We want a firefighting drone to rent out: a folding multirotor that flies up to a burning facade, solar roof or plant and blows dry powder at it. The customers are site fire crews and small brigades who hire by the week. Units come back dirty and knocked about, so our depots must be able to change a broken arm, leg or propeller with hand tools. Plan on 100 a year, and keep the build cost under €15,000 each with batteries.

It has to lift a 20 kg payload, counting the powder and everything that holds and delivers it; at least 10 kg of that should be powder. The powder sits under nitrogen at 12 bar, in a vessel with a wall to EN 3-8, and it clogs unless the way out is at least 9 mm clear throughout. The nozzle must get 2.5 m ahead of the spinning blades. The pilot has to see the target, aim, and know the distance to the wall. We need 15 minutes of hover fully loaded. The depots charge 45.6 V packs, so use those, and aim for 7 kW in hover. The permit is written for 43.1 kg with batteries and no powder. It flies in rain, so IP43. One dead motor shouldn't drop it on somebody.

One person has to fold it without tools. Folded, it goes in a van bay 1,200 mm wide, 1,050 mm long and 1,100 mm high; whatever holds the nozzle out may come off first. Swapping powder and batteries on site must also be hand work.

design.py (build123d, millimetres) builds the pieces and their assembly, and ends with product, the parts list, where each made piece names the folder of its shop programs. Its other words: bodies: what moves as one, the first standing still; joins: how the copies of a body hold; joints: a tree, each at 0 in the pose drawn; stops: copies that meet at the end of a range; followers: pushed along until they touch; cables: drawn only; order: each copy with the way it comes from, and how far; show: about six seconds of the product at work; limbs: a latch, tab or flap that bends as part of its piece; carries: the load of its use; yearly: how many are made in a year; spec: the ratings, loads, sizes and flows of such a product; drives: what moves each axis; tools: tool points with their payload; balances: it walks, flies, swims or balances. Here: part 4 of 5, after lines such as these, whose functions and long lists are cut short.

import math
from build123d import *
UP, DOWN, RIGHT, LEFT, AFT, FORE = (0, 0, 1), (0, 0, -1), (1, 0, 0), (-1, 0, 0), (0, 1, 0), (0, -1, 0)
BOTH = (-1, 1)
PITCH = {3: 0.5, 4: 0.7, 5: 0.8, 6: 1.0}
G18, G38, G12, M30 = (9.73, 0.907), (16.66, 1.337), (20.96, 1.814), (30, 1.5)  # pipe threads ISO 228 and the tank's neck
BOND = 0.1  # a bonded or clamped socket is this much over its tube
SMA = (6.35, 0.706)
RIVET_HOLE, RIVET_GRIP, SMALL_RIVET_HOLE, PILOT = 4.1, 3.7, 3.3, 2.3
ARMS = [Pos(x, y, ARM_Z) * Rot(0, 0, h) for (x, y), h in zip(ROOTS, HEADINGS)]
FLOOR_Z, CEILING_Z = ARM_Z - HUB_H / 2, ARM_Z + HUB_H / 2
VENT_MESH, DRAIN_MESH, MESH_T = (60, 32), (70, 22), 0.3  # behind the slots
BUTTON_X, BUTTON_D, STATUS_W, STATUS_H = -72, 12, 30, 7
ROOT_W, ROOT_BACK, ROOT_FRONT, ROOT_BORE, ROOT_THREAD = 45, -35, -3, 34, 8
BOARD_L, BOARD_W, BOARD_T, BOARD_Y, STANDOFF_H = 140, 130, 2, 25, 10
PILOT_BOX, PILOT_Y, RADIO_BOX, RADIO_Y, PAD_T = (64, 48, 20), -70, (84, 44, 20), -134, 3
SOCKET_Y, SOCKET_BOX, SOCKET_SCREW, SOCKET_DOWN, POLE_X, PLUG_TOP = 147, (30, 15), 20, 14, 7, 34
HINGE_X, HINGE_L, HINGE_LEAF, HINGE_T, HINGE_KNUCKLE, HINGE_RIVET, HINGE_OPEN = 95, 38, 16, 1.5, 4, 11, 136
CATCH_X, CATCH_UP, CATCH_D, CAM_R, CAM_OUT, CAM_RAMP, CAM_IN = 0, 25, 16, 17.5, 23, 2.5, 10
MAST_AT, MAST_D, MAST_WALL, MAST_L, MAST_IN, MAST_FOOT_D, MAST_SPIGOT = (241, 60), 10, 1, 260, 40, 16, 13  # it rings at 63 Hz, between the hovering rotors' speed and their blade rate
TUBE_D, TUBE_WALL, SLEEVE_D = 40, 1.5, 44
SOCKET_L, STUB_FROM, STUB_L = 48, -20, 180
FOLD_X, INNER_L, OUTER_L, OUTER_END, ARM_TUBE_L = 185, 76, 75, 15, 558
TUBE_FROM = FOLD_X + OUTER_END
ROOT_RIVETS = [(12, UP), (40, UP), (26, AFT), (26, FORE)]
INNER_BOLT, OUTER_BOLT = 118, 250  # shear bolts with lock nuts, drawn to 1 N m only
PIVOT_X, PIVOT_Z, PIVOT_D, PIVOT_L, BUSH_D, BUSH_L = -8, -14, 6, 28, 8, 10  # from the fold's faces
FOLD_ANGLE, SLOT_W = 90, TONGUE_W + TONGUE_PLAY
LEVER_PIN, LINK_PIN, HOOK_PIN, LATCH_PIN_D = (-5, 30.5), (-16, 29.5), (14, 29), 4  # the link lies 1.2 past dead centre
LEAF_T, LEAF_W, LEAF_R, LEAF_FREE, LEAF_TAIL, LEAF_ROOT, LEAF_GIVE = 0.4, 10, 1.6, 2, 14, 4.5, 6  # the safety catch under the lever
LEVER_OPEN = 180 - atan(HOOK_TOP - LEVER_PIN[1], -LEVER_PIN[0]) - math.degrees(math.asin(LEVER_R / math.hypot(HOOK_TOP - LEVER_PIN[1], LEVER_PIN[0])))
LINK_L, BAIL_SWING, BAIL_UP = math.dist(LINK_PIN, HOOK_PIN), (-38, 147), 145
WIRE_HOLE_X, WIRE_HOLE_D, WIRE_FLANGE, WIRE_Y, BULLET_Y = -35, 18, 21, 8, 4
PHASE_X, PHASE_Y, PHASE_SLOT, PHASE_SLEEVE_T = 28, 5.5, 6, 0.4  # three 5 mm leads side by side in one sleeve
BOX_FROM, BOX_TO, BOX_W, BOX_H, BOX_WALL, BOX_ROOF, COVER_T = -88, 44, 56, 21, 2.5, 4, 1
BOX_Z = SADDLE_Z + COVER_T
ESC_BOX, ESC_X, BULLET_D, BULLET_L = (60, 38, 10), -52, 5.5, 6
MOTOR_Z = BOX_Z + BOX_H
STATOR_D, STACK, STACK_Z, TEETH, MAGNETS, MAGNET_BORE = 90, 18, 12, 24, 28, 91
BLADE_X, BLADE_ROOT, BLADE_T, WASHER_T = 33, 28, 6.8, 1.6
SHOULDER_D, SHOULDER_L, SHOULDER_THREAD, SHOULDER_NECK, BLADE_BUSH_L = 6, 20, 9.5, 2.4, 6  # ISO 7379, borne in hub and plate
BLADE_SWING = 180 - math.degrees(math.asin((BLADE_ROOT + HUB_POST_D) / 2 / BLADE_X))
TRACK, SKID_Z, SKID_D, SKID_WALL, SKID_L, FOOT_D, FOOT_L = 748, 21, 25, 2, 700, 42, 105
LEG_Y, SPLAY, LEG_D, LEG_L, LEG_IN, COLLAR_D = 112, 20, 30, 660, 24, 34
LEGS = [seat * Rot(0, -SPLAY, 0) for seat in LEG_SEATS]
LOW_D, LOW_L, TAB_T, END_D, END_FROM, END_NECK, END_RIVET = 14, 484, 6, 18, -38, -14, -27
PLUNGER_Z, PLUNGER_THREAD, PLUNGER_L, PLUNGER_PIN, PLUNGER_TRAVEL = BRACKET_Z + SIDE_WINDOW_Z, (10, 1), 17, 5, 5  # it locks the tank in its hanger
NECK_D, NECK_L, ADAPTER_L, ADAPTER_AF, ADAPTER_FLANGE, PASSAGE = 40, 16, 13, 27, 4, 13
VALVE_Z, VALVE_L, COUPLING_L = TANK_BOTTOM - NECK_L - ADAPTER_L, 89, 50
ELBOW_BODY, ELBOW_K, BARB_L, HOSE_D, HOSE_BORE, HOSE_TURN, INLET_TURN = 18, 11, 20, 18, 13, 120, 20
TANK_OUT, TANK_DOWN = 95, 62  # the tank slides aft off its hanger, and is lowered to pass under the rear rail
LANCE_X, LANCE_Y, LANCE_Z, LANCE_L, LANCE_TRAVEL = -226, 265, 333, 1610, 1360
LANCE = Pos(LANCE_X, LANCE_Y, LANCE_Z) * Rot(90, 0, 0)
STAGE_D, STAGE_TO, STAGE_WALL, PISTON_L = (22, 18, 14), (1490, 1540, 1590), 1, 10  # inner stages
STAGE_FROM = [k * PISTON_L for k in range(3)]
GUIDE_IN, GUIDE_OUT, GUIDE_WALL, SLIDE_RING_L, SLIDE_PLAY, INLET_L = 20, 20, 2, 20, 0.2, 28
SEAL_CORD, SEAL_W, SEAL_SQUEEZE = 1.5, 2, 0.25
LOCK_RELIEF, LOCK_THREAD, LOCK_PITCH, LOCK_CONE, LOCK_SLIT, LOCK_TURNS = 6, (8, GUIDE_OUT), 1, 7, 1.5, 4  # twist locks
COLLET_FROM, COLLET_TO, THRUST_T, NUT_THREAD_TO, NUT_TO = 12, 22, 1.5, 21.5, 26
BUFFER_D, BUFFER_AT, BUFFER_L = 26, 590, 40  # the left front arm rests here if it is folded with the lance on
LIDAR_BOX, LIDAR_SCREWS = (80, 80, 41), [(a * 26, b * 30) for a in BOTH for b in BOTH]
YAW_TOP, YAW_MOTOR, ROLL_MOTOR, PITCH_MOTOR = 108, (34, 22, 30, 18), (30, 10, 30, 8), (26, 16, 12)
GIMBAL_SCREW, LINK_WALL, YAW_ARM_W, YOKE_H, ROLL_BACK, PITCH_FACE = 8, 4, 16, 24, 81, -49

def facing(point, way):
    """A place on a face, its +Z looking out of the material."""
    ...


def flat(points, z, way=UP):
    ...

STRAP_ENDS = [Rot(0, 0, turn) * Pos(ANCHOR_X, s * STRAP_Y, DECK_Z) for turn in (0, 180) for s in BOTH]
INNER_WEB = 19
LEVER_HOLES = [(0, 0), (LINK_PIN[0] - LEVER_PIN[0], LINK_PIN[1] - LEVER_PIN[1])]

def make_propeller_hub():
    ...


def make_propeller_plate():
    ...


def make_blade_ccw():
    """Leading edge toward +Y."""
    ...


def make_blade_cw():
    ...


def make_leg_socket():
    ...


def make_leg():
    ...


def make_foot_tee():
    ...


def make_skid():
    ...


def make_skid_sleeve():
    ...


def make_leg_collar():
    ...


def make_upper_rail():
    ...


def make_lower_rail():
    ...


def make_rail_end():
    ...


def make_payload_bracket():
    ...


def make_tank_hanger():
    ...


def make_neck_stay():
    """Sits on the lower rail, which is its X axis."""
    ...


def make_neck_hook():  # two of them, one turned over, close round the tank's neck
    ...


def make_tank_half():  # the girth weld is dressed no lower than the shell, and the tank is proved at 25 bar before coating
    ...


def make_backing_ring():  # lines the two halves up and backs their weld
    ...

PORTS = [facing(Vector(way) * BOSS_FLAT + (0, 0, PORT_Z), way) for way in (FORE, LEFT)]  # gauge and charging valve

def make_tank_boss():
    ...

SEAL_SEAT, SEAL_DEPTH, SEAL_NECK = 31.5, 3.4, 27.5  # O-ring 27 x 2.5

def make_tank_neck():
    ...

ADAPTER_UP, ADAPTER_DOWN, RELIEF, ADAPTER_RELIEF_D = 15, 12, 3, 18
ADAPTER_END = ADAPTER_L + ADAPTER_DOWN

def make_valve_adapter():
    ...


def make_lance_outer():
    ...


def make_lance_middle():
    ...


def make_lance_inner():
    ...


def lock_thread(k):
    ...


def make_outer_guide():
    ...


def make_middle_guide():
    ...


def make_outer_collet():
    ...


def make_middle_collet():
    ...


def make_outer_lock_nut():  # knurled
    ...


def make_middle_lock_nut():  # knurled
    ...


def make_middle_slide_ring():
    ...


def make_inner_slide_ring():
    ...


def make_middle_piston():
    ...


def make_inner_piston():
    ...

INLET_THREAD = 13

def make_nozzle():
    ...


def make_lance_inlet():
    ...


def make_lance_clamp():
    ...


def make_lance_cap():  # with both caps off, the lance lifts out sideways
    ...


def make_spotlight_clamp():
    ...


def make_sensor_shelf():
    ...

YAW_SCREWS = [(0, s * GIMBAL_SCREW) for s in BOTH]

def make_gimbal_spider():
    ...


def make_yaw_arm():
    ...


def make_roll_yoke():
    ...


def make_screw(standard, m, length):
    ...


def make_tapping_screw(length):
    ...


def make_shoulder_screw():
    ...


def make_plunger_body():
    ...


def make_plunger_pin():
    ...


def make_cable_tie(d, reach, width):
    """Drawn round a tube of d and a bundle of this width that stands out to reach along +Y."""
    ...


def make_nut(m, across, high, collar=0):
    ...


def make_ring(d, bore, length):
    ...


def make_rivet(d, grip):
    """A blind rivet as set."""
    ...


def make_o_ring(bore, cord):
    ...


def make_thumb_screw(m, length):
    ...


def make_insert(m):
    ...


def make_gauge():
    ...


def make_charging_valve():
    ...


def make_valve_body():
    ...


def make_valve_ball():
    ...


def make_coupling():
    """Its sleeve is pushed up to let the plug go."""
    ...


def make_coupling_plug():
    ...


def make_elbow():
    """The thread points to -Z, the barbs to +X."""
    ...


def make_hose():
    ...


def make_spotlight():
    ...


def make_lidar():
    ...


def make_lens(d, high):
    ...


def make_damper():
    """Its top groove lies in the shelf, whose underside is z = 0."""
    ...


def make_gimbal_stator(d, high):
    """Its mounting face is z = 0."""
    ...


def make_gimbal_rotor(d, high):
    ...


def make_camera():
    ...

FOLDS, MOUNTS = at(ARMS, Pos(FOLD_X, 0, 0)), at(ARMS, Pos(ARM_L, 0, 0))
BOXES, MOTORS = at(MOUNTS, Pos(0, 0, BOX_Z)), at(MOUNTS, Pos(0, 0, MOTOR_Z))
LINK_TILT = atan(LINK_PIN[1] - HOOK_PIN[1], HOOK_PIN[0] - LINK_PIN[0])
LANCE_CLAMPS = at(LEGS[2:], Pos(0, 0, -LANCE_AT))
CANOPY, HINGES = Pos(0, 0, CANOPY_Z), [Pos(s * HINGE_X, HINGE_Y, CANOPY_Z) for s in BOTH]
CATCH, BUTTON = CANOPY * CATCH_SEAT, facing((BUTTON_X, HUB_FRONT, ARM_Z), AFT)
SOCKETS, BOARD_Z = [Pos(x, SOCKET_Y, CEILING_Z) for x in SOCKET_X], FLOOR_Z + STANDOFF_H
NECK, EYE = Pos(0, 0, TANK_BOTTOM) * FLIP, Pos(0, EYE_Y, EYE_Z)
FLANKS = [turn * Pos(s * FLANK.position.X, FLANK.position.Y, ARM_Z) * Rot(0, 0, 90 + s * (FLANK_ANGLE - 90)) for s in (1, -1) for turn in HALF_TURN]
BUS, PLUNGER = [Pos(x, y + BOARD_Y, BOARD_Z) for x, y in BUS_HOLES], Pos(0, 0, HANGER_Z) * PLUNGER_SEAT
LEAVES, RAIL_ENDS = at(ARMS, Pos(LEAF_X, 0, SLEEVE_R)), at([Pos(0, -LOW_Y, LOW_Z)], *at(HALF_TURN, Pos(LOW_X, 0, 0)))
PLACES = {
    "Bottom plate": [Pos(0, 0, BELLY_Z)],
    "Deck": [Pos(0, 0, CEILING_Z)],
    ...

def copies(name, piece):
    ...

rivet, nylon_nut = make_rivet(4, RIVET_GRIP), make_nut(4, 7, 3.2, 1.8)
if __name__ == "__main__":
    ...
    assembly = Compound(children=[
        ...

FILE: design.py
        *copies("Propeller hub", make_propeller_hub()),  # Propeller hub
        *copies("Propeller plate", make_propeller_plate()),  # Propeller plate
        *copies("Propeller screw", make_screw("ISO7380", 4, 30)),  # Propeller screw
        *copies("Blade ccw", make_blade_ccw()),  # Blade ccw
        *copies("Blade cw", make_blade_cw()),  # Blade cw
        *copies("Blade washer", make_ring(18, 6.4, WASHER_T)),  # Blade washer
        *copies("Blade bolt", make_shoulder_screw()),  # Blade bolt
        *copies("Blade nut", make_nut(5, 8, 4.7, 1.5)),  # Blade nut
        *copies("Blade bush", make_ring(BUSH_D, SHOULDER_D + 0.04, BLADE_BUSH_L)),  # Blade bush
        *copies("Leg socket", make_leg_socket()),  # Leg socket
        *copies("Leg screw", make_screw("ISO7380", 4, 10)),  # Leg screw
        *copies("Leg", make_leg()),  # Leg
        *copies("Leg rivet", rivet),  # Leg rivet
        *copies("Leg bolt", make_screw("ISO7380", 4, 40)),  # Leg bolt
        *copies("Leg nut", nylon_nut),  # Leg nut
        *copies("Foot tee", make_foot_tee()),  # Foot tee
        *copies("Skid", make_skid()),  # Skid
        *copies("Skid sleeve", make_skid_sleeve()),  # Skid sleeve
        *copies("Leg collar", make_leg_collar()),  # Leg collar
        *copies("Collar rivet", rivet),  # Collar rivet
        *copies("Upper rail screw", make_screw("ISO4762", 4, 35)),  # Upper rail screw
        *copies("Collar screw", make_screw("ISO4762", 4, 14)),  # Collar screw
        *copies("Lower rail screw", make_screw("ISO4762", 4, 20)),  # Lower rail screw
        *copies("Upper rail", make_upper_rail()),  # Upper rail
        *copies("Lower rail", make_lower_rail()),  # Lower rail
        *copies("Rail end", make_rail_end()),  # Rail end
        *copies("Rail rivet", make_rivet(3.2, RIVET_GRIP)),  # Rail rivet
        *copies("Payload bracket", make_payload_bracket()),  # Payload bracket
        *copies("Shelf screw", make_screw("ISO7380", 4, 16)),  # Shelf screw
        *copies("Bracket screw", make_screw("ISO7380", 4, 14)),  # Bracket screw
        *copies("Bracket nut", nylon_nut),  # Bracket nut
        *copies("Tank hanger", make_tank_hanger()),  # Tank hanger
        *copies("Hanger screw", make_screw("ISO7380", 6, 12)),  # Hanger screw
        *copies("Plunger body", make_plunger_body()),  # Plunger body
        *copies("Plunger pin", make_plunger_pin()),  # Plunger pin
        *copies("Tank half", make_tank_half()),  # Tank half
        *copies("Backing ring", make_backing_ring()),  # Backing ring
        *copies("Tank boss", make_tank_boss()),  # Tank boss
        *copies("Tank neck", make_tank_neck()),  # Tank neck
        *copies("Gauge", make_gauge()),  # Gauge
        *copies("Charging valve", make_charging_valve()),  # Charging valve
        *copies("Neck seal", make_o_ring(27, 2.5)),  # Neck seal
        *copies("Valve adapter", make_valve_adapter()),  # Valve adapter
        *copies("Valve body", make_valve_body()),  # Valve body
        *copies("Valve ball", make_valve_ball()),  # Valve ball
        *copies("Coupling", make_coupling()),  # Coupling
        *copies("Coupling plug", make_coupling_plug()),  # Coupling plug
        *copies("Elbow", make_elbow()),  # Elbow
        *copies("Hose", make_hose()),  # Hose
        *copies("Hose clip", make_ring(HOSE_D + 1.2, HOSE_D - 0.4, 7)),  # Hose clip
        *copies("Neck stay", make_neck_stay()),  # Neck stay
        *copies("Stay insert", make_insert(5)),  # Stay insert
        *copies("Neck hook", make_neck_hook()),  # Neck hook
        *copies("Thumb screw", make_thumb_screw(5, 10)),  # Thumb screw
        *copies("Lance clamp", make_lance_clamp()),  # Lance clamp
        *copies("Lance cap", make_lance_cap()),  # Lance cap
        *copies("Clamp insert", make_insert(4)),  # Clamp insert
        *copies("Lance clamp screw", make_thumb_screw(4, 12)),  # Lance clamp screw
        *copies("Lance outer", make_lance_outer()),  # Lance outer
        *copies("Lance middle", make_lance_middle()),  # Lance middle
        *copies("Lance inner", make_lance_inner()),  # Lance inner
        *copies("Lance buffer", make_ring(BUFFER_D, STAGE_D[0] + BOND, BUFFER_L)),  # Lance buffer
        *copies("Outer guide", make_outer_guide()),  # Outer guide
        *copies("Middle guide", make_middle_guide()),  # Middle guide
        *copies("Outer collet", make_outer_collet()),  # Outer collet
        *copies("Middle collet", make_middle_collet()),  # Middle collet
        *copies("Outer thrust ring", make_ring(21.9, 18.2, THRUST_T)),  # Outer thrust ring
        *copies("Middle thrust ring", make_ring(17.9, 14.2, THRUST_T)),  # Middle thrust ring
        *copies("Outer lock nut", make_outer_lock_nut()),  # Outer lock nut
        *copies("Middle lock nut", make_middle_lock_nut()),  # Middle lock nut
        *copies("Outer seal", make_o_ring(17, SEAL_CORD)),  # Outer seal
        *copies("Middle seal", make_o_ring(13, SEAL_CORD)),  # Middle seal
        *copies("Middle piston", make_middle_piston()),  # Middle piston
        *copies("Inner piston", make_inner_piston()),  # Inner piston
        *copies("Middle slide ring", make_middle_slide_ring()),  # Middle slide ring
        *copies("Inner slide ring", make_inner_slide_ring()),  # Inner slide ring
        *copies("Nozzle", make_nozzle()),  # Nozzle
        *copies("Lance inlet", make_lance_inlet()),  # Lance inlet
        *copies("Spotlight clamp", make_spotlight_clamp()),  # Spotlight clamp
        *copies("Spotlight screw", make_tapping_screw(16)),  # Spotlight screw
        *copies("Spotlight", make_spotlight()),  # Spotlight
        *copies("Leg tie", make_cable_tie(LEG_D, 22.5, 11)),  # Leg tie
        *copies("Rail tie", make_cable_tie(LOW_D, 10.5, 4)),  # Rail tie
        *copies("Sensor shelf", make_sensor_shelf()),  # Sensor shelf
        *copies("Lidar", make_lidar()),  # Lidar
        *copies("Lidar lens", make_lens(29, 5)),  # Lidar lens
        *copies("Lidar screw", make_screw("ISO7380", 3, 8)),  # Lidar screw
        *copies("Damper", make_damper()),  # Damper
        *copies("Gimbal spider", make_gimbal_spider()),  # Gimbal spider
        *copies("Yaw stator", make_gimbal_stator(*YAW_MOTOR[:2])),  # Yaw stator
        *copies("Yaw rotor", make_gimbal_rotor(*YAW_MOTOR[2:])),  # Yaw rotor
        *copies("Yaw arm", make_yaw_arm()),  # Yaw arm
        *copies("Roll stator", make_gimbal_stator(*ROLL_MOTOR[:2])),  # Roll stator
        *copies("Roll rotor", make_gimbal_rotor(*ROLL_MOTOR[2:])),  # Roll rotor
        *copies("Roll yoke", make_roll_yoke()),  # Roll yoke
        *copies("Pitch stator", make_gimbal_stator(*PITCH_MOTOR[:2])),  # Pitch stator
        *copies("Camera", make_camera()),  # Camera
        *copies("Camera lens", make_lens(41, 4)),  # Camera lens
        *copies("Gimbal screw", make_screw("ISO7380", 3, 8)),  # Gimbal screw
    ])

ALU, BLACK, BRIGHT, NYLON, RED = "aluminium 6061-T6", "black anodised", "aluminium", "#333437 plastic", "#cf2128 paint"
CARBON, LANCE_GREY = "#2f3033 paint", "dark grey anodised"
MOTOR_KIT, VALVE = "wound stator 9018 of insulated 0.2 mm laminations for a brushless outrunner motor, 100 rpm/V, 60 V, 45 A steady and 80 A peak", "ball valve G1/2 with gear motor actuator, 25 bar, 12 V 6 W, spring return to shut, M8 socket"
GIMBAL_MOTOR, ZOOM_CAMERA = "gimbal motor {} with encoder, driver and slip ring, 12 V 2 W", "30x zoom camera with its pitch motor, 12 V 5 W"
CAM_LATCH = "quarter-turn latch 16 mm with wing knob and detents"
INDEX_PLUNGER, QUICK_COUPLING = "index plunger M10x1, pin 5, travel 5, with rest position", "quick-release coupling G3/8, straight through, 25 bar, socket and plug"
MESH = "self-adhesive water-repellent filter mesh {} x {}, openings 0.04"


def made(material, finish, *threads):
    return dict(material=material, finish=finish, **({"threads": list(threads)} if threads else {}))


def bought(name, material, finish, grams, *threads):
    return dict(made(material, finish, *threads), bought=name, grams=grams)


def hard_pin(d, length):
    return bought(f"hardened dowel pin {d} m6 x {length}, steel, ISO 8734", "hardened steel, 60 HRC", "ground steel", round(0.0062 * d * d * length, 1))


def carbon_tube(d, wall, length, modulus=100, finish=CARBON):
    """Stock tube, ground outside so that it fits its sockets; its holes are drilled through the fittings."""
    return bought(f"roll-wrapped carbon tube {d} h9 x {d - 2 * wall:g}, {modulus} GPa, cut to {length}", "carbon fibre composite", finish, round(0.00155 * math.pi * (d - wall) * wall * length))


def lance_tube(k):
    return carbon_tube(STAGE_D[k], STAGE_WALL, STAGE_TO[k] - STAGE_FROM[k], 200, "#414245 paint")


def point(place, x=0, y=0, z=0):
    return [round(v, 3) for v in (place * Pos(x, y, z)).position]


def way(place, direction=UP):
    return [round(v, 5) for v in ((place * Pos(*direction)).position - place.position).normalized()]


def thread(male, size, start, end, place=Pos()):
    return {"male": male, "d": size[0], "pitch": size[1], "from": point(place, z=start), "to": point(place, z=end)}


def tapped(places, m, depth):
    return [thread(False, (m, PITCH[m]), 0, -depth, place) for place in places]


def rotor_threads(high):
    return tapped(flat([(y, x) for x, y in YAW_SCREWS], high), 3, 5)


STATOR_THREADS = tapped(flat(YAW_SCREWS, 0, DOWN), 3, 5)
RIVET = dict(bought("closed-end blind rivet 4 x 10, ISO 16585, grip 3 to 5", "stainless steel", "stainless steel", 1.4), set=True)
SMALL_RIVET = dict(bought("closed-end blind rivet 3.2 x 9.5, ISO 15973, grip 3.5 to 5", "aluminium", "aluminium", 0.5), set=True)
CABLE_TIE = dict(bought("cable tie 3.6 x 200, nylon, 180 N", "pa66", "black plastic", 1), flexible=True)
PIECES = {
    "Bottom plate": made("carbon fibre composite", CARBON),
    "Deck": made("carbon fibre composite", CARBON),
    "Root block": made(ALU, BLACK),
    "Root screw": {"bought": "ISO7380 M4x10"},
    "Front panel": made("PA12", NYLON),
    "Rear panel": made("PA12", NYLON),
    "Vent panel": made("PA12", NYLON),
    "Vent panel left": made("PA12", NYLON),
    "Vent mesh": bought(MESH.format(*VENT_MESH), "PET", "black fabric", 0.3),
    "Drain mesh": bought(MESH.format(*DRAIN_MESH), "PET", "black fabric", 0.2),
    "Blanking plug": bought("blanking plug for a 4 mm hole in a 2.5 mm wall", "silicone rubber", "black rubber", 0.1),
    "Panel screw": {"bought": "TAPPING 2.9x9.5"},
    "Arming button": bought("sealed latching push button 12 mm, two poles, 2 A", "stainless steel", "stainless steel", 9, thread(True, (BUTTON_D, 1), 0, -12)),
    "Button nut": bought("panel nut M12x1", "brass", "nickel", 1, thread(False, (BUTTON_D, 1), 0, 2)),
    "Status lamp": bought("status LED module 5 V 0.3 W", "PC", "white plastic", 5),
    "Grommet": bought("split sealing grommet for three 3 mm leads, 20 mm hole, 3 mm plate", "rubber EPDM", "black rubber", 3),
    "Right grommet": bought("split sealing grommet for two 3 mm leads, 20 mm hole, 3 mm plate", "rubber EPDM", "black rubber", 3),
    "Standoff": bought("brass spacer M3 x 10, tapped through", "brass", "brass", 1.6, thread(False, (3, 0.5), 0, STANDOFF_H)),
    "Power board": made("FR4", "green"),
    "Arm fuse": bought("board-mounted fuse 100 A, 75 V DC", "ceramic", "white plastic", 2),
    "Board screw": {"bought": "ISO7380 M3x6"},
    "Bus nut": bought("knurled broaching nut M5 for circuit boards", "steel", "tin-plated steel", 1.4, thread(False, (5, PITCH[5]), -1.5, 3)),
    "Bus lug": bought("angled tubular cable lug, 10 mm2, M5", "copper", "tin-plated steel", 4),
    "Bus screw": {"bought": "ISO7380 M5x8"},
    "Damping pad": made("foam", "dark grey foam"),
    "Flight controller": bought("flight controller with inertial unit and two supply inputs, 12 V 4 W", "aluminium", "dark grey anodised", 90),
    "Radio unit": bought("2.4 and 5.8 GHz radio and video link, 12 V 6 W", "aluminium", BLACK, 110),
    "Power module": bought("avionics power module, 60 V in, two separately limited outputs of 12 V 3 A", "aluminium", BLACK, 70),
    "Battery socket": bought("anti-spark panel socket, 2 poles of 8 mm, 150 A", "PA6", "#2438c8 plastic", 28, *tapped(flat([(s * SOCKET_SCREW, 0) for s in BOTH], 0), 3, 5)),
    "Socket screw": {"bought": "ISO7380 M3x8"},
    "Battery plug": bought("anti-spark plug, 2 poles of 8 mm, 150 A", "PA6", "#2438c8 plastic", 24),
    "Battery tray": made("aluminium 5052-H32", BLACK),
    "Tray nut": bought("flanged nut M4 for bonding, flange 10, shank 5.3", "stainless steel", "stainless steel", 1.7, thread(False, (4, PITCH[4]), -0.9, 3.2)),
    "Tray screw": {"bought": "ISO7380 M4x8"},
    "Battery pad": made("foam", "dark grey foam"),
    "Battery": bought("lithium battery pack 12S 45.6 V 18 Ah 10C, with fuse, protection board and thermistor", "lithium cells", "#1c1c1e plastic", 4090),
    "Strap anchor": made(ALU, BLACK),
    "Strap bar": {"bought": "ISO2338 5x55"},
    "Anchor screw": {"bought": "ISO7380 M4x10"},
    "Strap": dict(bought("hook-and-loop battery strap, 38 mm webbing, with a pressure pad", "fabric", "#303032 fabric", 28), flexible=True),
    "Gasket": made("foam", "dark grey foam"),
    "Hinge strip": made("foam", "dark grey foam"),
    "Canopy": made("ASA", "#e3201f plastic"),
    "Hinge deck leaf": bought("stainless lid hinge 38", "stainless steel", "stainless steel", 9),
    "Hinge canopy leaf": bought("stainless lid hinge 38", "stainless steel", "stainless steel", 7),
    "Deck rivet": dict(bought("closed-end blind rivet 3.2 x 10, grip 3 to 5", "stainless steel", "stainless steel", 0.8), set=True),
    "Canopy rivet": SMALL_RIVET,
    "Catch body": bought(CAM_LATCH, "zinc", "black paint", 9, thread(True, (CATCH_D, 1), 0, 2.2 - CAM_IN)),
    "Catch knob": bought(CAM_LATCH, "zinc", "black paint", 14, *tapped([facing((0, 0, -CAM_IN), DOWN)], 4, 8)),
    "Catch nut": bought("panel nut M16x1", "steel", "zinc steel", 2.5, thread(False, (CATCH_D, 1), 0, 3)),
    "Catch cam": bought("hooked cam 23 for a quarter-turn latch", "steel", "zinc steel", 6),
    "Catch screw": {"bought": "ISO7380 M4x6"},
    "Keeper": made(ALU, BLACK),
    "Keeper pin": {"bought": "ISO2338 5x14"},
    "Keeper screw": {"bought": "ISO7380 M3x8"},
    "Mast foot": made(ALU, BLACK),
    "Mast pin": bought("slotted spring pin ISO 8752 2 x 8, heavy duty, 2.82 kN", "spring steel", "blackened steel", 0.1),
    "Lead sleeve": bought("silicone cable sleeve, 3.2 bore, 8 long", "silicone rubber", "black rubber", 0.1),
    "Mast screw": {"bought": "ISO7380 M5x10"},
    "Mast": carbon_tube(MAST_D, MAST_WALL, MAST_L),
    "Satellite head": bought("satellite receiver with compass, 5 V 0.5 W", "ASA", NYLON, 45),
    "Whip clamp": made(ALU, BLACK),
    "Whip clamp screw": {"bought": "ISO4762 M3x12"},
    "Whip": bought("dual-band whip antenna with SMA bulkhead", "TPE", NYLON, 20, thread(True, SMA, 0, 10)),
    "Whip nut": bought("SMA nut 1/4-36", "brass", "brass", 0.4, thread(False, SMA, 0, 2)),
    "Stub": carbon_tube(TUBE_D, TUBE_WALL, STUB_L),
    "Stub rivet": RIVET,
    "Fold inner": made(ALU, BLACK),
    "Fold outer": made(ALU, BLACK),
    "Fold bush": bought("wrapped composite bush 6 x 8 x 10", "mild steel strip with sintered bronze and PTFE lining", "tin-plated steel", 1.65),
    "Fold pin": hard_pin(6, 28),
    "Window liner": made("PA12", NYLON),
    "Sleeve bolt": {"bought": "ISO4762 M4x50"},
    "Sleeve nut": {"bought": "ISO10511 M4", "finish": "blackened steel"},
    "Bolt sleeve": bought("silicone tube 4 x 7, cut to 36.5", "silicone rubber", "black rubber", 1.1),
    "Latch lever": made(ALU, "#b3202a paint"),
    "Lever pin": hard_pin(4, 16),
    "Latch link": made("stainless spring steel 301", "blackened steel"),
    "Link pin": hard_pin(4, 22),
    "Latch screw": {"bought": "ISO4026 M4x10", "finish": "blackened steel"},
    "Latch leaf": dict(made("stainless spring steel 301", "blackened steel"), flexible=True),
    "Leaf rivet": RIVET,
    "Arm tube": carbon_tube(TUBE_D, TUBE_WALL, ARM_TUBE_L),
    "Arm rivet": RIVET,
    "Motor clamp": made(ALU, BRIGHT),
    "Clamp screw": {"bought": "ISO4762 M4x14"},
    "Key pin": bought("slotted spring pin ISO 8752 4 x 45, heavy duty, 11.24 kN", "spring steel", "blackened steel", 2.6),
    "Wire bush": bought("flanged nylon cable bush for an 18 mm hole", "PA6", "black plastic", 0.6),
    "End cap": made(ALU, BRIGHT),
    "Cap screw": {"bought": "ISO7380 M3x6"},
    "Arm lamp": bought("LED navigation lamp 24 mm, 12 V 1 W", "PC", "white plastic", 10),
    "Controller cover": made("aluminium 5052-H32", BLACK),
    "Controller box": made(ALU, BRIGHT),
    "Box screw": {"bought": "ISO4762 M3x12"},
    "Speed controller": bought("potted sensorless speed controller, 60 V 80 A, with bullet sockets and a lamp output", "aluminium", BLACK, 70),
    "Motor screw": {"bought": "ISO7380 M4x10"},
    "Phase sleeve": bought("silicone-coated glass sleeving, bore 12, cut to 11", "silicone rubber", "black rubber", 0.3),
    "Motor base": made(ALU, "dark grey anodised"),
    "Stator": bought(MOTOR_KIT, "electrical steel", "dark grey paint", 450),
    "Windings": bought(MOTOR_KIT, "copper", "copper", 170),
    "Bearing outer": {"bought": "BEARING 6901"},
    "Bearing inner": {"bought": "BEARING 6901"},
    "Bearing spacer": made("stainless steel 303", "stainless steel"),
    "Wave washer": dict(bought("wave spring washer for bearing 6901, 23.6 x 19.6 x 0.3, 35 N", "spring steel", "bright steel", 0.3), flexible=True),
    "Motor shaft": made("stainless steel 303", "stainless steel"),
    "Rotor cap": made(ALU, BRIGHT),
    "Rotor yoke": made("mild steel S235", "#4a4b4e paint"),
    "Magnet ring": bought("magnet ring of 28 neodymium arcs N42SH for a 9018 outrunner motor", "neodymium", "nickel", 118),
    "Shaft washer": bought("hardened washer 5.3 x 15 x 3, 45 HRC", "steel C45", "zinc steel", 3.6),
    "Shaft screw": {"bought": "ISO7380 M5x12"},
    "Propeller hub": made("aluminium 7075-T6", BLACK),
    "Propeller plate": made("aluminium 7075-T6", BLACK),
    "Propeller screw": {"bought": "ISO7380 M4x30"},
    "Blade ccw": bought("folding propeller blade 34.7 x 11 in, anticlockwise", "carbon fibre composite", CARBON, 85),
    "Blade cw": bought("folding propeller blade 34.7 x 11 in, clockwise", "carbon fibre composite", CARBON, 85),
    "Blade washer": bought("large nylon washer M6, 6.4 x 18 x 1.6, DIN 9021", "pa66", "black plastic", 0.4),
    "Blade bolt": bought("shoulder screw 6 x 20, M5, ISO 7379, 12.9", "alloy steel 12.9", "blackened steel", 8.2, thread(True, (5, PITCH[5]), -SHOULDER_NECK, -SHOULDER_THREAD)),
    "Blade nut": {"bought": "ISO7040 M5"},  # drawn until the blade folds with a light drag
    "Blade bush": bought("wrapped composite bush 6 x 8 x 6", "mild steel strip with sintered bronze and PTFE lining", "tin-plated steel", 1),
    "Leg socket": made(ALU, BLACK),
    "Leg screw": {"bought": "ISO7380 M4x10"},
    "Leg": carbon_tube(LEG_D, TUBE_WALL, LEG_L),
    "Leg rivet": RIVET,
    "Leg bolt": {"bought": "ISO7380 M4x40"},
    "Leg nut": {"bought": "ISO10511 M4", "finish": "blackened steel"},
    "Foot tee": made("PA12", NYLON),
    "Skid": carbon_tube(SKID_D, SKID_WALL, SKID_L),
    "Skid sleeve": made("foam", "#3c3d40 rubber"),
    "Leg collar": made(ALU, BLACK),
    "Collar rivet": RIVET,
    "Upper rail screw": {"bought": "ISO4762 M4x35"},
    "Collar screw": {"bought": "ISO4762 M4x14"},
    "Lower rail screw": {"bought": "ISO4762 M4x20"},
    "Upper rail": made("aluminium 7075-T6", BLACK),
    "Lower rail": made(ALU, "dark grey anodised"),
    "Rail end": made(ALU, BLACK),
    "Rail rivet": SMALL_RIVET,
    "Payload bracket": made("aluminium 5052-H32", BLACK),
    "Shelf screw": {"bought": "ISO7380 M4x16"},
    "Bracket screw": {"bought": "ISO7380 M4x14"},
    "Bracket nut": {"bought": "ISO10511 M4"},
    "Tank hanger": made(ALU, BLACK),
    "Hanger screw": {"bought": "ISO7380 M6x12"},
    "Plunger body": bought(INDEX_PLUNGER, "zinc steel", "zinc steel", 10, thread(True, PLUNGER_THREAD, -1, -PLUNGER_L)),
    "Plunger pin": bought(INDEX_PLUNGER, "steel pin, blackened, with a pa6 knob", "black", 10),
    "Tank half": made("structural steel S355", RED),
    "Backing ring": made("mild steel S235", "steel"),
    "Tank boss": made("mild steel S235", RED, *[thread(False, G18, 0, -8, port) for port in PORTS]),
    "Tank neck": made("mild steel S235", RED, thread(False, M30, -3, NECK_L - SEAL_DEPTH)),
    "Gauge": bought("extinguisher gauge 40, 0 to 25 bar, G1/8 at the back", "steel", RED, 70, thread(True, G18, 0, -8)),
    "Charging valve": bought("nitrogen charging valve with burst disc, G1/8", "brass", "brass", 18, thread(True, G18, 0, -8)),
    "Neck seal": {"bought": "ORING 27x2.5"},
    "Valve adapter": made("brass C360", "brass", thread(True, M30, -SEAL_DEPTH, -ADAPTER_UP), thread(True, G12, ADAPTER_L + RELIEF, ADAPTER_END)),
    "Valve body": bought(VALVE, "aluminium", "dark grey paint", 380, thread(False, G12, 0, -ADAPTER_DOWN - 1), thread(False, G38, -VALVE_L, 12 - VALVE_L)),
    "Valve ball": bought(VALVE, "stainless steel", "stainless steel", 45),
    "Coupling": bought(QUICK_COUPLING, "brass", "brass", 60, thread(True, G38, 0, 11)),
    "Coupling plug": bought(QUICK_COUPLING, "brass", "brass", 35, thread(False, G38, -COUPLING_L, 12 - COUPLING_L)),
    "Elbow": bought("elbow G3/8 with a barb for 13 mm hose, 25 bar", "aluminium", "dark grey anodised", 21, thread(True, G38, 0, -11)),
    "Hose": dict(bought("braided extinguisher hose 13 x 18, 25 bar", "rubber EPDM", "#c0202a rubber", 75), tube=HOSE_D),
    "Hose clip": bought("stepless ear clamp 18", "stainless steel", "stainless steel", 3),
    "Neck stay": made("PA12", NYLON),
    "Stay insert": {"bought": "INSERT M5x8"},
    "Neck hook": made("aluminium 7075-T6", BLACK),
    "Thumb screw": bought("knurled thumb screw M5 x 10, with collar, head 20 x 11.5", "stainless steel 303", "blackened steel", 15.4, thread(True, (5, 0.8), 0, -10)),
    "Lance clamp": made("PA12", NYLON),
    "Lance cap": made("PA12", NYLON),
    "Clamp insert": {"bought": "INSERT M4x8"},
    "Lance clamp screw": bought("knurled thumb screw M4 x 12, with collar, head 16 x 9.5", "stainless steel 303", "blackened steel", 8.7, thread(True, (4, PITCH[4]), 0, -12)),
    "Lance outer": lance_tube(0),
    "Lance middle": lance_tube(1),
    "Lance inner": lance_tube(2),
    "Lance buffer": bought("rubber tube 22 x 26, cut to 40", "rubber EPDM", "black rubber", 7),
    "Outer guide": made(ALU, LANCE_GREY, thread(True, lock_thread(0), *LOCK_THREAD)),
    "Middle guide": made(ALU, LANCE_GREY, thread(True, lock_thread(1), *LOCK_THREAD)),
    "Outer collet": made("PA6", NYLON),
    "Middle collet": made("PA6", NYLON),
    "Outer thrust ring": bought("PTFE ring 18 x 22 x 1.5, DIN 7603 A", "PTFE", "white plastic", 0.4),
    "Middle thrust ring": bought("PTFE ring 14 x 18 x 1.5, DIN 7603 A", "PTFE", "white plastic", 0.3),
    "Outer lock nut": made(ALU, LANCE_GREY, thread(False, lock_thread(0), LOCK_THREAD[0], NUT_THREAD_TO)),
    "Middle lock nut": made(ALU, LANCE_GREY, thread(False, lock_thread(1), LOCK_THREAD[0], NUT_THREAD_TO)),
    "Outer seal": {"bought": "ORING 17x1.5"},
    "Middle seal": {"bought": "ORING 13x1.5"},
    "Middle piston": made("brass C360", "brass"),
    "Inner piston": made("brass C360", "brass"),
    "Middle slide ring": made("brass C360", "brass"),
    "Inner slide ring": made("brass C360", "brass"),
    "Nozzle": made(ALU, "dark grey anodised"),
    "Lance inlet": made(ALU, BLACK, thread(False, G38, INLET_L, INLET_L - INLET_THREAD)),
    "Spotlight clamp": made("PA12", NYLON),
    "Spotlight screw": {"bought": "TAPPING 2.9x16"},
    "Spotlight": bought("LED aiming spotlight with a CAN switch and an M8 socket, 12 V 5 W", "aluminium", "dark grey anodised", 150),
    "Leg tie": CABLE_TIE,
    "Rail tie": CABLE_TIE,
    "Sensor shelf": made("aluminium 7075-T6", CARBON),
    "Lidar": bought("lidar range finder, 100 m, 12 V 3 W", "aluminium", "#6d6e71 paint", 260, *tapped(flat(LIDAR_SCREWS, 0, DOWN), 3, 6)),
    "Lidar lens": bought("lidar range finder, 100 m, 12 V 3 W", "glass", "#151517 plastic", 6),
    "Lidar screw": {"bought": "ISO7380 M3x8"},
    "Damper": bought("gimbal damping ball, 20 mm", "silicone", "#48494c rubber", 3),
    "Gimbal spider": made("PA12", NYLON),
    "Yaw stator": bought(GIMBAL_MOTOR.format(3415), "aluminium", "dark grey anodised", 48, *STATOR_THREADS),
    "Yaw rotor": bought(GIMBAL_MOTOR.format(3415), "aluminium", "dark grey anodised", 30, *rotor_threads(YAW_MOTOR[3])),
    "Yaw arm": made(ALU, BLACK),
    "Roll stator": bought(GIMBAL_MOTOR.format(2606), "aluminium", BLACK, 24, *STATOR_THREADS),
    "Roll rotor": bought(GIMBAL_MOTOR.format(2606), "aluminium", BLACK, 16, *rotor_threads(ROLL_MOTOR[3])),
    "Roll yoke": made(ALU, BLACK),
    "Pitch stator": bought(ZOOM_CAMERA, "aluminium", "dark grey anodised", 25, *STATOR_THREADS),
    "Camera": bought(ZOOM_CAMERA, "aluminium", "#353638 paint", 260),
    "Camera lens": bought(ZOOM_CAMERA, "glass", "#101114 plastic", 10),
    "Gimbal screw": {"bought": "ISO7380 M3x8"},
}
for name, piece in PIECES.items():
    if "bought" not in piece:
        piece["folder"] = name.lower().replace(" ", "_")


def every(*names):
    return [f"{name}-{k + 1}" for name in names for k in range(len(PLACES[name]))]


def share(k, *names, among=6):
    """The copies that belong to arm (or leg) k."""
    return [copy for name in names for n in [len(PLACES[name]) // among] for copy in every(name)[k * n:(k + 1) * n]]


def place_of(copy):
    name, _, number = copy.rpartition("-")
    return PLACES[name][int(number) - 1]


def joined(how, first, second):
    """Each of the first copies is joined to its share of the second."""
    return [[a, second[k * len(second) // len(first)], how] for k, a in enumerate(first)]


def put(names, direction=UP, travel=40, frame=Pos()):
    return [{"put": [names] if isinstance(names, str) else names, "from": way(frame, direction), "travel": travel}]


def one_by_one(names, direction=UP, travel=40, frame=Pos()):
    return [step for name in names for step in put(name, direction, travel, frame)]


def driven(names, travel=20, direction=UP):
    """Screws, rivets and pins go in along their own axes; those that point one way share a step."""
    ways = {}
    for name in names:
        ways.setdefault(tuple(v + 0.0 for v in way(place_of(name), direction)), []).append(name)
    return [{"put": batch, "from": list(axis), "travel": travel} for axis, batch in ways.items()]


def aside(name, steps, direction=UP, travel=60, frame=Pos()):
    return [{"group": name, "steps": steps}] + put("@" + name, direction, travel, frame)


def blades_of(k):
    return share(k // 2, "Blade cw" if k % 2 else "Blade ccw", among=3)


def fold_onto_lance():
    """The angle at which the left front arm comes to rest on the lance's buffer."""
    low, high = 70, 90
    for _ in range(20):
        angle = (low + high) / 2
        arm = FOLDS[4] * Pos(PIVOT_X, 0, PIVOT_Z) * Rot(0, angle, 0) * Pos(0, 0, -PIVOT_Z)
        (x, _, z), (dx, _, dz) = point(arm), way(arm, RIGHT)
        gap = ((LANCE_Z - z) * dx - (LANCE_X - x) * dz) / math.hypot(dx, dz) - (TUBE_D + BUFFER_D) / 2
        low, high = (angle, high) if gap > 0 else (low, angle)
    return round(low, 2)


def bail_angle(lift):
    """The bail's angle on its lever while its pin slides out of the hook."""
    eye = Pos(LEVER_PIN[0], 0, LEVER_PIN[1]) * Rot(0, lift, 0) * Pos(LEVER_HOLES[1][0], 0, LEVER_HOLES[1][1])
    return round(lift + LINK_TILT - math.degrees(math.asin((eye.position.Z - HOOK_PIN[1]) / LINK_L)), 1)


LATCH_STEPS = [(lift, bail_angle(lift)) for lift in (25, 50, 80)] + [(80, BAIL_UP)]


def hinge(name, on, place, axis, reach=None, **more):
    return {"name": name, "type": "hinge", "on": on, "moves": name, "at": point(place), "axis": way(place, axis), **({"range": [round(v, 2) for v in reach]} if reach else {}), **more}


def stop(joint, value, first, second):
    return {"joint": joint, "at": round(value, 2), "between": [first, second]}


BODIES = {
    "frame": ["Bottom plate-1"],
    "canopy": every("Canopy", "Hinge canopy leaf", "Canopy rivet", "Catch body", "Catch nut"),
    "catch": every("Catch knob", "Catch cam", "Catch screw"),
    "valve": every("Valve ball"),
    "tank lock": every("Plunger pin"),
    "lance middle": every("Lance middle", "Middle guide", "Middle collet", "Middle thrust ring", "Middle piston", "Outer seal", "Middle slide ring"),
    "outer lock": every("Outer lock nut"),
    "middle lock": every("Middle lock nut"),
    "lance tip": every("Lance inner", "Nozzle", "Inner piston", "Middle seal", "Inner slide ring"),
    "yaw": every("Yaw rotor", "Yaw arm", "Roll stator") + every("Gimbal screw")[2:6],
    "roll": every("Roll rotor", "Roll yoke", "Pitch stator") + every("Gimbal screw")[6:],
    "pitch": every("Camera", "Camera lens"),
}
JOINTS = [
    hinge("canopy", "frame", HINGES[0], RIGHT, (0, HINGE_OPEN), after={"catch": 90}, holds_by="hand"),
    hinge("catch", "canopy", CATCH, DOWN, (0, 90), holds_by=["Catch knob-1", "Catch body-1"]),
    hinge("valve", "frame", PLACES["Valve ball"][0], AFT, (0, 90)),
    {"name": "tank lock", "type": "slide", "on": "frame", "moves": "tank lock", "at": point(PLUNGER), "axis": list(RIGHT), "range": [0, PLUNGER_TRAVEL], "holds_by": ["Plunger pin-1", "Plunger body-1"]},
    {"name": "lance middle", "type": "slide", "on": "frame", "moves": "lance middle", "at": point(LANCE, z=STAGE_TO[0]), "axis": list(FORE), "range": [0, LANCE_TRAVEL],
     "after": {"outer lock": 360}, "holds_by": ["Outer collet-1", "Lance middle-1"]},
    {"name": "lance tip", "type": "slide", "on": "lance middle", "moves": "lance tip", "at": point(LANCE, z=STAGE_TO[1]), "axis": list(FORE), "range": [0, LANCE_TRAVEL],
     "after": {"middle lock": 360}, "holds_by": ["Middle collet-1", "Lance inner-1"]},
    *[dict(hinge(f"{stage.lower()} lock", on, LANCE * Pos(0, 0, z + LOCK_THREAD[0]), UP, (0, 360 * LOCK_TURNS)), type="screw", pitch=LOCK_PITCH,
           holds_by=[f"{stage} lock nut-1", f"{stage} guide-1"]) for stage, on, z in zip(("Outer", "Middle"), ("frame", "lance middle"), STAGE_TO)],
    hinge("yaw", "frame", EYE * Pos(0, 0, YAW_TOP - YAW_MOTOR[1]), UP, (-150, 150)),
    hinge("roll", "yaw", EYE * Pos(0, ROLL_BACK - ROLL_MOTOR[1], 0), AFT, (-45, 45)),
    hinge("pitch", "roll", EYE * Pos(PITCH_FACE + PITCH_MOTOR[1], 0, 0), LEFT, (-110, 60)),
]
STOPS = [stop("canopy", 0, "Canopy-1", "Gasket-1"), stop("canopy", HINGE_OPEN, "Canopy-1", "Stub-5"),
         stop("lance middle", 0, "Middle piston-1", "Lance inlet-1"), stop("lance middle", LANCE_TRAVEL, "Middle slide ring-1", "Outer collet-1"),
         stop("lance tip", 0, "Inner piston-1", "Middle piston-1"), stop("lance tip", LANCE_TRAVEL, "Inner slide ring-1", "Middle collet-1")]
DRIVES = [
    {"joint": "valve", "by": ["Valve body-1", "Valve ball-1"], "rated": 2, "peak": 3, "speed": 90},
    {"joint": "yaw", "by": ["Yaw stator-1", "Yaw rotor-1"], "rated": 0.1, "peak": 0.2, "speed": 180},
    {"joint": "roll", "by": ["Roll stator-1", "Roll rotor-1"], "rated": 0.06, "peak": 0.12, "speed": 180},
    {"joint": "pitch", "by": ["Pitch stator-1", "Camera-1"], "rated": 0.04, "peak": 0.08, "speed": 180},
]
LIMBS = [{"name": f"leaf {k + 1}", "of": f"Latch leaf-{k + 1}", "box": [[LEAF_ROOT, -LEAF_W, -1], [3 * LEAF_W, LEAF_W, 2 * LEAF_W]], "at": point(leaf, LEAF_ROOT, 0, LEAF_T / 2),
          "axis": way(leaf, FORE), "range": [0, LEAF_GIVE]} for k, leaf in enumerate(LEAVES)]
STOWED, FOLDED = {}, {}
for k in range(6):
    n = k + 1
    arm, lever, link, rotor = f"arm {n}", f"lever {n}", f"link {n}", f"rotor {n}"
    BODIES[arm] = share(k, "Fold outer", "Fold bush", "Latch screw", "Arm tube", "Arm rivet", "Motor clamp", "Clamp screw", "Key pin", "Wire bush", "End cap", "Cap screw", "Arm lamp", "Controller cover", "Controller box",
                        "Box screw", "Speed controller", "Motor screw", "Phase sleeve", "Motor base", "Stator", "Windings", "Bearing outer", "Wave washer") + \
        share(k, "Sleeve bolt", "Sleeve nut", "Bolt sleeve", "Window liner")[1::2]
    BODIES[lever], BODIES[link] = share(k, "Latch lever"), share(k, "Latch link", "Link pin")
    BODIES[rotor] = share(k, "Bearing inner", "Bearing spacer", "Motor shaft", "Rotor cap", "Rotor yoke", "Magnet ring", "Shaft washer", "Shaft screw", "Propeller hub", "Propeller plate", "Propeller screw",
                          "Blade washer", "Blade bolt", "Blade nut")
    stowed = {f"blade {n}a": 90, f"blade {n}b": -90, **({rotor: 14} if k == 4 else {})}
    fold = fold_onto_lance() if k == 4 else FOLD_ANGLE  # with the lance taken off, this arm too folds to its heel
    STOWED.update(stowed)
    FOLDED[arm] = fold
    JOINTS += [hinge(arm, "frame", FOLDS[k] * Pos(PIVOT_X, 0, PIVOT_Z), AFT, (0, fold), after={**stowed, lever: 80, link: BAIL_UP}, holds_by=[f"Link pin-{2 * n}", f"Latch screw-{n}"]),
               hinge(lever, "frame", PLACES["Latch lever"][k], AFT, (0, LEVER_OPEN), after={link: BAIL_UP}, holds_by=[f"Latch leaf-{n}", f"Latch lever-{n}"]),
               hinge(link, lever, FOLDS[k] * Pos(LINK_PIN[0], 0, LINK_PIN[1]), FORE, BAIL_SWING, after={**stowed, arm: fold}, holds_by="hand"),
               hinge(rotor, arm, MOTORS[k] * Pos(0, 0, STACK_Z + STACK / 2), DOWN if k % 2 else UP)]
    STOPS += [stop(arm, 0, f"Fold outer-{n}", f"Fold inner-{n}"), stop(arm, fold, *((f"Arm tube-{n}", "Lance buffer-1") if k == 4 else (f"Fold outer-{n}", f"Fold inner-{n}"))),
              stop(lever, 0, f"Latch lever-{n}", f"Fold inner-{n}"), stop(lever, LEVER_OPEN, f"Latch lever-{n}", f"Fold outer-{n}")]
    DRIVES.append({"joint": rotor, "by": [f"Stator-{n}", f"Magnet ring-{n}"], "rated": 4.3, "peak": 7.5, "speed": 23400})
    for side, blade, bush, washer in zip("ab", blades_of(k), share(k, "Blade bush"), share(k, "Blade washer")[1::2]):
        BODIES[f"blade {n}{side}"] = [blade, bush]
        JOINTS.append(hinge(f"blade {n}{side}", rotor, place_of(blade), UP, (-BLADE_SWING, BLADE_SWING), holds_by=[washer, blade]))

# Every screw in metal takes thread locker, and the pipe threads take sealant
# glue is epoxy, but solder under the arm fuses, retaining compound in the motors, thermal tape on top of the speed controllers, and their own adhesive on foams and meshes
# Mast, foot and satellite head are bonded in a jig that sets the compass's arrow to the foot's pin
JOINS = [
    *[join for how, first, second in (
        ("glue", "Stub", "Root block"), ("glue", "Stub", "Fold inner"), ("glue", "Arm tube", "Fold outer"), ("press", "Fold bush", "Fold outer"), ("press", "Fold pin", "Fold inner"),
        ("press", "Lever pin", "Fold inner"), ("clamp", "Motor clamp", "Arm tube"), ("press", "Key pin", "Motor clamp"), ("glue", "Wire bush", "Motor clamp"), ("glue", "Arm lamp", "End cap"), ("glue", "Speed controller", "Controller box"),
        ("glue", "Stator", "Motor base"), ("glue", "Phase sleeve", "Controller box"), ("press", "Motor shaft", "Rotor cap"),
        ("glue", "Rotor cap", "Rotor yoke"), ("glue", "Magnet ring", "Rotor yoke"), ("glue", "Leg", "Leg socket"), ("glue", "Leg", "Foot tee"), ("glue", "Foot tee", "Skid"),
        ("glue", "Skid sleeve", "Skid"), ("glue", "Rail end", "Lower rail"), ("glue", "Neck stay", "Lower rail"), ("press", "Stay insert", "Neck stay"),
        ("glue", "Status lamp", "Rear panel"), ("snap", "Grommet", "Bottom plate"), ("snap", "Right grommet", "Bottom plate"), ("glue", "Damping pad", "Bottom plate"), ("glue", "Battery pad", "Battery tray"), ("glue", "Gasket", "Deck"),
        ("glue", "Hinge strip", "Hinge deck leaf"), ("press", "Strap anchor", "Strap bar"), ("press", "Keeper pin", "Keeper"), ("tie", "Rail tie", "Lower rail"),
        ("press", "Battery plug", "Battery socket"), ("glue", "Mast", "Mast foot"), ("glue", "Lead sleeve", "Mast foot"), ("glue", "Satellite head", "Mast"), ("snap", "Damper", "Sensor shelf"), ("snap", "Damper", "Gimbal spider"),
        ("crimp", "Hose clip", "Hose"), ("press", "Elbow", "Hose"), ("clamp", "Lance clamp", "Lance outer"), ("clamp", "Lance cap", "Lance outer"), ("glue", "Outer guide", "Lance outer"), ("glue", "Lance inlet", "Lance outer"),
        ("glue", "Middle guide", "Lance middle"), ("glue", "Middle slide ring", "Lance middle"), ("glue", "Inner slide ring", "Lance inner"), ("glue", "Nozzle", "Lance inner"),
        ("glue", "Middle piston", "Lance middle"), ("glue", "Inner piston", "Lance inner"), ("glue", "Lance buffer", "Lance outer"), ("press", "Clamp insert", "Lance clamp"),
        ("glue", "Drain mesh", "Front panel"), ("glue", "Tray nut", "Deck"), ("glue", "Arm fuse", "Power board"), ("press", "Bus nut", "Power board"), ("press", "Mast pin", "Mast foot"), ("weld", "Tank half", "Backing ring"),
        ("clamp", "Spotlight clamp", "Lance outer"), ("clamp", "Spotlight clamp", "Spotlight")) for join in joined(how, every(first), every(second))],
    *[[pin, link, "press"] for k in range(6) for pin in share(k, "Link pin") for link in share(k, "Latch link")],
    *joined("clamp", every("Leg collar"), every("Leg") * 2 + ["Leg-1", "Leg-3"]),
    *joined("clamp", every("Whip clamp"), every("Stub")[::3]),
    *joined("glue", every("Bearing outer")[::2], every("Motor base")),
    *joined("glue", every("Window liner")[::2], every("Fold inner")), *joined("glue", every("Window liner")[1::2], every("Fold outer")),
    *joined("press", every("Blade bush"), [blade for k in range(6) for blade in blades_of(k)]),
    *joined("glue", every("Vent mesh"), every("Vent panel", "Vent panel left")), ["Blanking plug-1", "Vent panel-2", "snap"],
    *joined("glue", every("Flight controller", "Radio unit", "Power module"), every("Damping pad")),
    *joined("tie", every("Strap bar"), every("Strap") + every("Strap")[::-1]), *joined("tie", every("Leg tie"), ["Leg-1"] + ["Leg-3"] * 3),
    *[[strap, pack, "tie"] for strap in every("Strap") for pack in every("Battery")[::2]],
    ["Battery-2", "Battery pad-1", "rests"],  # shut in by its neighbours and the tray's stops, and pressed down by the straps' pads
    ["Tank boss-1", "Tank hanger-1", "rests"],
    ["Tank half-1", "Tank half-2", "weld"], ["Tank boss-1", "Tank half-1", "weld"], ["Tank neck-1", "Tank half-2", "weld"],  # TIG, tight all round
]


def arm_steps(k):
    frame, of = ARMS[k], lambda *names: share(k, *names)
    liners, sleeves = of("Window liner"), of("Bolt sleeve")
    bearings, pins, links = list(zip(of("Bearing outer"), of("Bearing inner"))), of("Link pin"), of("Latch link")
    rotor = put(of("Rotor cap")) + put(of("Motor shaft"), travel=50) + put(of("Rotor yoke"), DOWN) + put(of("Magnet ring"), DOWN)
    motor = put(of("Motor base")) + put(list(bearings[0]), DOWN) + put(of("Bearing spacer", "Wave washer")) + put(list(bearings[1])) + put(of("Stator", "Windings")) + aside(f"rotor {k + 1}", rotor) + \
        put(of("Shaft washer"), DOWN) + driven(of("Shaft screw"))
    pod = put(of("Controller box")) + aside(f"motor {k + 1}", motor) + driven(of("Motor screw"), 30) + put(of("Phase sleeve", "Speed controller"), DOWN) + put(of("Controller cover"), DOWN)
    return [
        *(put(f"Whip clamp-{k // 3 + 1}", RIGHT, 80, frame) + driven([f"Whip clamp screw-{k // 3 + 1}"]) if k % 3 == 0 else []),
        *put(sleeves[0], RIGHT, 50, frame), *put(of("Fold inner"), RIGHT, 60, frame), *put(liners[0], RIGHT, 20, frame),
        *put(of("Latch leaf")), *driven(of("Stub rivet")[len(ROOT_RIVETS):] + of("Leaf rivet")),
        *aside(f"outer sleeve {k + 1}", put(of("Fold outer")) + put(liners[1], LEFT, 20, frame) + driven(of("Fold bush", "Latch screw")), RIGHT, 30, frame), *driven(of("Fold pin"), 40),
        *aside(f"arm tube {k + 1}", put(of("Arm tube")) + put(sleeves[1], LEFT, 60, frame), RIGHT, 70, frame), *driven(of("Arm rivet")), *driven(of("Sleeve bolt"), 60), *driven(of("Sleeve nut")),
        *put(of("Latch lever")), *driven(of("Lever pin")),
        *aside(f"bail {k + 1}", put(links[0]) + put(pins, FORE, 20, frame), AFT, 30, frame), *put(links[1], FORE, 20, frame),
        *put(of("Motor clamp"), RIGHT, 90, frame), *put(of("End cap"), RIGHT, 30, frame), *driven(of("Key pin"), 50), *driven(of("Cap screw", "Clamp screw")),
        *driven(of("Arm lamp", "Wire bush"), 30),
        *aside(f"pod {k + 1}", pod), *driven(of("Box screw"), 60),
    ]


def stub_steps(k):
    """The root rivets are set while the gun has room, before mast foot and deck."""
    return put(share(k, "Stub"), RIGHT, 80, ARMS[k]) + driven(share(k, "Stub rivet")[:len(ROOT_RIVETS)])


def propeller_steps(k):
    washers = share(k, "Blade washer")
    blades = [step for side, blade, bush in zip("ab", blades_of(k), share(k, "Blade bush")) for step in aside(f"blade {k + 1}{side}", put(blade) + put(bush))]
    propeller = put(share(k, "Propeller hub")) + put(washers[::2]) + blades + put(washers[1::2]) + put(share(k, "Propeller plate")) + driven(share(k, "Blade bolt", "Blade nut"), 40)
    return aside(f"propeller {k + 1}", propeller) + driven(share(k, "Propeller screw"), 40)


def vent_steps(k):
    parts = put(every("Vent panel", "Vent panel left")[k]) + put(f"Vent mesh-{k + 1}", LEFT, 20, FLANKS[k])
    return aside(f"vent {k + 1}", parts + (driven(every("Blanking plug")) if k == 1 else []), RIGHT, 70, FLANKS[k])


def stage_steps(name, seal):
    piston = aside(f"{name.lower()} piston", put(f"{name} piston-1") + put(f"{seal} seal-1", AFT), AFT)
    return aside(f"{name.lower()} stage", put(f"Lance {name.lower()}-1") + put(f"{name} slide ring-1", AFT, 200) + piston, FORE, LANCE_L) + \
        one_by_one([f"{seal} collet-1", f"{seal} thrust ring-1", f"{seal} lock nut-1"], FORE, 60)


def leg_steps(k):
    collars = [copy for copy, leg in zip(every("Leg collar"), [0, 1, 2, 3] * 2 + [0, 2]) if leg == k]
    rings = collars[:2] + ([f"Lance clamp-{k - 1}"] if k > 1 else []) + collars[2:]
    return put(f"Leg-{k + 1}", DOWN, 60, LEGS[k]) + one_by_one(rings, DOWN, LEG_L, LEGS[k]) + put(f"Foot tee-{k + 1}", DOWN, 40, LEGS[k])


TANK_STEPS = put("Tank half-1") + put("Tank boss-1") + put("Backing ring-1", DOWN) + aside("tank bottom", put("Tank half-2") + put("Tank neck-1", DOWN), DOWN) + driven(every("Gauge", "Charging valve")) + \
    aside("adapter", put("Valve adapter-1") + put("Neck seal-1"), DOWN, 30) + put(every("Valve body", "Valve ball"), DOWN) + put(every("Coupling", "Coupling plug"), DOWN) + put("Elbow-1", DOWN)
LANCE_STEPS = put("Lance outer-1") + put("Lance inlet-1", AFT) + put("Elbow-2", AFT) + one_by_one(["Spotlight clamp-1", "Lance buffer-1"], FORE, 950) + put("Spotlight-1", FORE, 80) + \
    driven(every("Spotlight screw")) + put("Outer guide-1", FORE) + stage_steps("Middle", "Outer") + put("Middle guide-1", FORE) + stage_steps("Inner", "Middle") + put("Nozzle-1", FORE)
DECK_STEPS = put("Deck-1") + put(every("Battery socket", "Tray nut"), DOWN) + driven(every("Socket screw")) + \
    aside("keeper", put("Keeper-1") + put("Keeper pin-1", AFT)) + \
    [step for k, end in enumerate(STRAP_ENDS) for step in aside(f"anchor {k + 1}", put(f"Strap anchor-{2 * k + 1}") + put(f"Strap bar-{k + 1}", AFT, 20, end) + put(f"Strap anchor-{2 * k + 2}", AFT, 20, end))] + \
    driven(every("Anchor screw", "Keeper screw")) + put(every("Hinge deck leaf", "Hinge canopy leaf")) + driven(every("Deck rivet"))
GIMBAL_SCREWS = every("Gimbal screw")
GIMBAL_STEPS = put("Yaw arm-1") + put(every("Roll stator", "Roll rotor"), FORE) + driven(GIMBAL_SCREWS[4:6]) + put(every("Yaw stator", "Yaw rotor")) + driven(GIMBAL_SCREWS[2:4]) + \
    put("Gimbal spider-1") + driven(GIMBAL_SCREWS[:2]) + put("Roll yoke-1", FORE) + driven(GIMBAL_SCREWS[6:8]) + put(every("Pitch stator", "Camera", "Camera lens"), FORE, 120) + driven(GIMBAL_SCREWS[8:])
ORDER = [
    *put("Bottom plate-1"), *put(every("Leg socket"), DOWN), *driven(every("Leg screw")), *put(every("Root block")), *driven(every("Root screw")[:24]),
    *put(every("Grommet", "Right grommet", "Standoff", "Damping pad")), *driven(every("Board screw")[:4]), *put("Power module-1"),
    *aside("front wall", put("Front panel-1") + put("Drain mesh-1", AFT), FORE, 70),
    *aside("rear wall", put("Rear panel-1") + put("Arming button-1", AFT) + put(every("Button nut", "Status lamp"), FORE), AFT, 70),
    *[step for k in range(4) for step in vent_steps(k)], *[step for k in range(6) for step in stub_steps(k)],
    *driven(every("Panel screw")[:12]), *aside("mast foot", put("Mast foot-1") + driven(every("Lead sleeve", "Mast pin"))), *driven(every("Mast screw")),
    *aside("deck", DECK_STEPS), *driven(every("Root screw")[24:] + every("Panel screw")[12:]),
    {"put": ["Radio unit-1"], "path": [[0, 0, 8], [0, 65, 0], [0, 0, 70]]}, *put("Flight controller-1", travel=80),
    *aside("board", put("Power board-1") + put(every("Arm fuse")) + put(every("Bus nut"), DOWN), travel=80), *driven(every("Board screw")[4:]), *put(every("Bus lug"), travel=80), *driven(every("Bus screw")),
    *[step for k in range(4) for step in leg_steps(k)], *driven(every("Leg rivet", "Collar rivet", "Clamp insert")),
    *driven(every("Leg bolt"), 45), *driven(every("Leg nut")), *put(every("Skid"), FORE, 520),
    *put(every("Skid sleeve")[::2], FORE, 120), *put(every("Skid sleeve")[1::2], AFT, 120), *driven(every("Collar screw")),
    *[step for k in range(6) for step in arm_steps(k)], *put(every("Whip"), DOWN), *driven(every("Whip nut")),
    *aside("cradle", put("Payload bracket-1") + put(every("Upper rail"), DOWN) + put(["Sensor shelf-1", "Tank hanger-1"], DOWN) +
           driven(every("Shelf screw", "Bracket screw", "Hanger screw")) + driven(every("Bracket nut")), DOWN, 200),
    *driven(every("Upper rail screw"), 50),
    *aside("stay", put("Neck stay-1") + put("Stay insert-1", DOWN) + put("Lower rail-1", RIGHT, 300) + put("Rail end-1", RIGHT) + put("Rail end-2", LEFT) + driven(every("Rail rivet")), FORE, 120),
    *driven(every("Lower rail screw"), 30),
    {"group": "lance", "steps": LANCE_STEPS}, {"put": ["@lance"], "path": [[round(20 * v, 2) for v in way(LANCE_CLAMPS[0], LEFT)], [0, -700, 0]]},
    *put(every("Lance cap"), LEFT, 20, LANCE_CLAMPS[0]), *driven(every("Lance clamp screw"), 60),
    {"group": "tank", "steps": TANK_STEPS}, {"put": ["@tank"], "path": [[0, TANK_OUT, 0], [0, 0, -TANK_DOWN], [0, 450, 0]]}, *put(every("Plunger body", "Plunger pin"), RIGHT, 50),
    *[{"put": [hook], "path": [[0, 0, -5], [60 * s, 0, 0]]} for hook, s in zip(every("Neck hook"), BOTH)], *driven(every("Thumb screw")),
    {"put": ["Hose-1"], "in_place": "threaded"}, {"put": every("Hose clip"), "along": "Hose-1"},
    *put(every("Lidar", "Lidar lens")), *driven(every("Lidar screw")), *put(every("Damper"), DOWN), *aside("gimbal", GIMBAL_STEPS, DOWN),
    *[step for k in range(6) for step in propeller_steps(k)], {"put": every("Leg tie", "Rail tie"), "in_place": "tied"},
    *put(every("Gasket", "Battery tray")), *driven(every("Tray screw")), *put(every("Hinge strip", "Battery pad")),
    *one_by_one(every("Battery"), travel=130), {"put": every("Strap"), "in_place": "threaded"}, *put(every("Battery plug")),
    {"group": "canopy", "steps": put("Canopy-1") + put(every("Catch body", "Catch knob"), UP, 30, CATCH) + put("Catch nut-1", DOWN, 20, CATCH) + put("Catch cam-1", DOWN, 20, CATCH) +
     driven(every("Catch screw"))}, {"put": ["@canopy"], "path": [[0, 5.5, 0], [0, 0, 160]]}, *driven(every("Canopy rivet")),
    *put("Mast-1"), *put("Satellite head-1"),
]


def along(frame, *stations, body="frame"):
    """Stations (x, y, z, direction) of a cable, given in a frame."""
    return [[body, point(frame, x, y, z), way(frame, direction)] for x, y, z, direction in stations]


def cable(d, colour, *parts):
    return {"d": d, "finish": colour + " rubber", "through": [station for part in parts for station in part]}


WORLD, BOARD_TOP, UNIT_Z, LANE = Pos(), BOARD_Z + BOARD_T, FLOOR_Z + PAD_T + PILOT_BOX[2] / 2, 3.5
ESC_LOW, POLES = BOX_Z + BOX_H - BOX_ROOF - ESC_BOX[2], (("plus", "red", 1), ("minus", "black", -1))


def through_arm(k, y, z, out, end):
    """From the root block through the fold and up to the speed controller, y off the axis at the two bolts; the waves in the outer tube give the 40 mm that folding takes."""
    arm, sway = f"arm {k + 1}", [(x, near * y, z + rise, RIGHT) for x, near, rise in ((ROOT_BACK, 0.7, 0), (25, 0.7, 0), (68, 0.7, 6), (INNER_BOLT, 1, -5), (FOLD_X - INNER_WEB - 3, 0.5, 0))]
    waves = [(OUTER_BOLT + 48 * n, 0.7 * y, z - 3 + 10 * (-1) ** n, RIGHT) for n in range(1, 9)]
    return along(ARMS[k], *sway) + along(ARMS[k], (TUBE_FROM, y / 2, z, RIGHT), (OUTER_BOLT, y, z, RIGHT), *waves, body=arm) + \
        along(MOUNTS[k], (WIRE_HOLE_X + out[0] - 21, out[1], z - 7, RIGHT), (WIRE_HOLE_X + out[0], out[1], z + 14, UP), (WIRE_HOLE_X + out[0], out[1], end, UP), body=arm)


def phase_lead(k, y):
    """From its socket in the speed controller, under the motor's screws and up through the slot."""
    mouth, level, low, bend = ESC_X + ESC_BOX[0] / 2, ESC_LOW + ESC_BOX[2] / 2, BOX_Z + 2.6, 16
    return cable(5, "black", along(MOUNTS[k], (mouth - BULLET_L, y, level, RIGHT), (mouth + 1, y, level, RIGHT), (PHASE_X - bend, y, low, RIGHT), (PHASE_X, y, low + bend, UP),
                                   (PHASE_X, y, MOTOR_Z + STACK_Z - 3, UP), body=f"arm {k + 1}"))
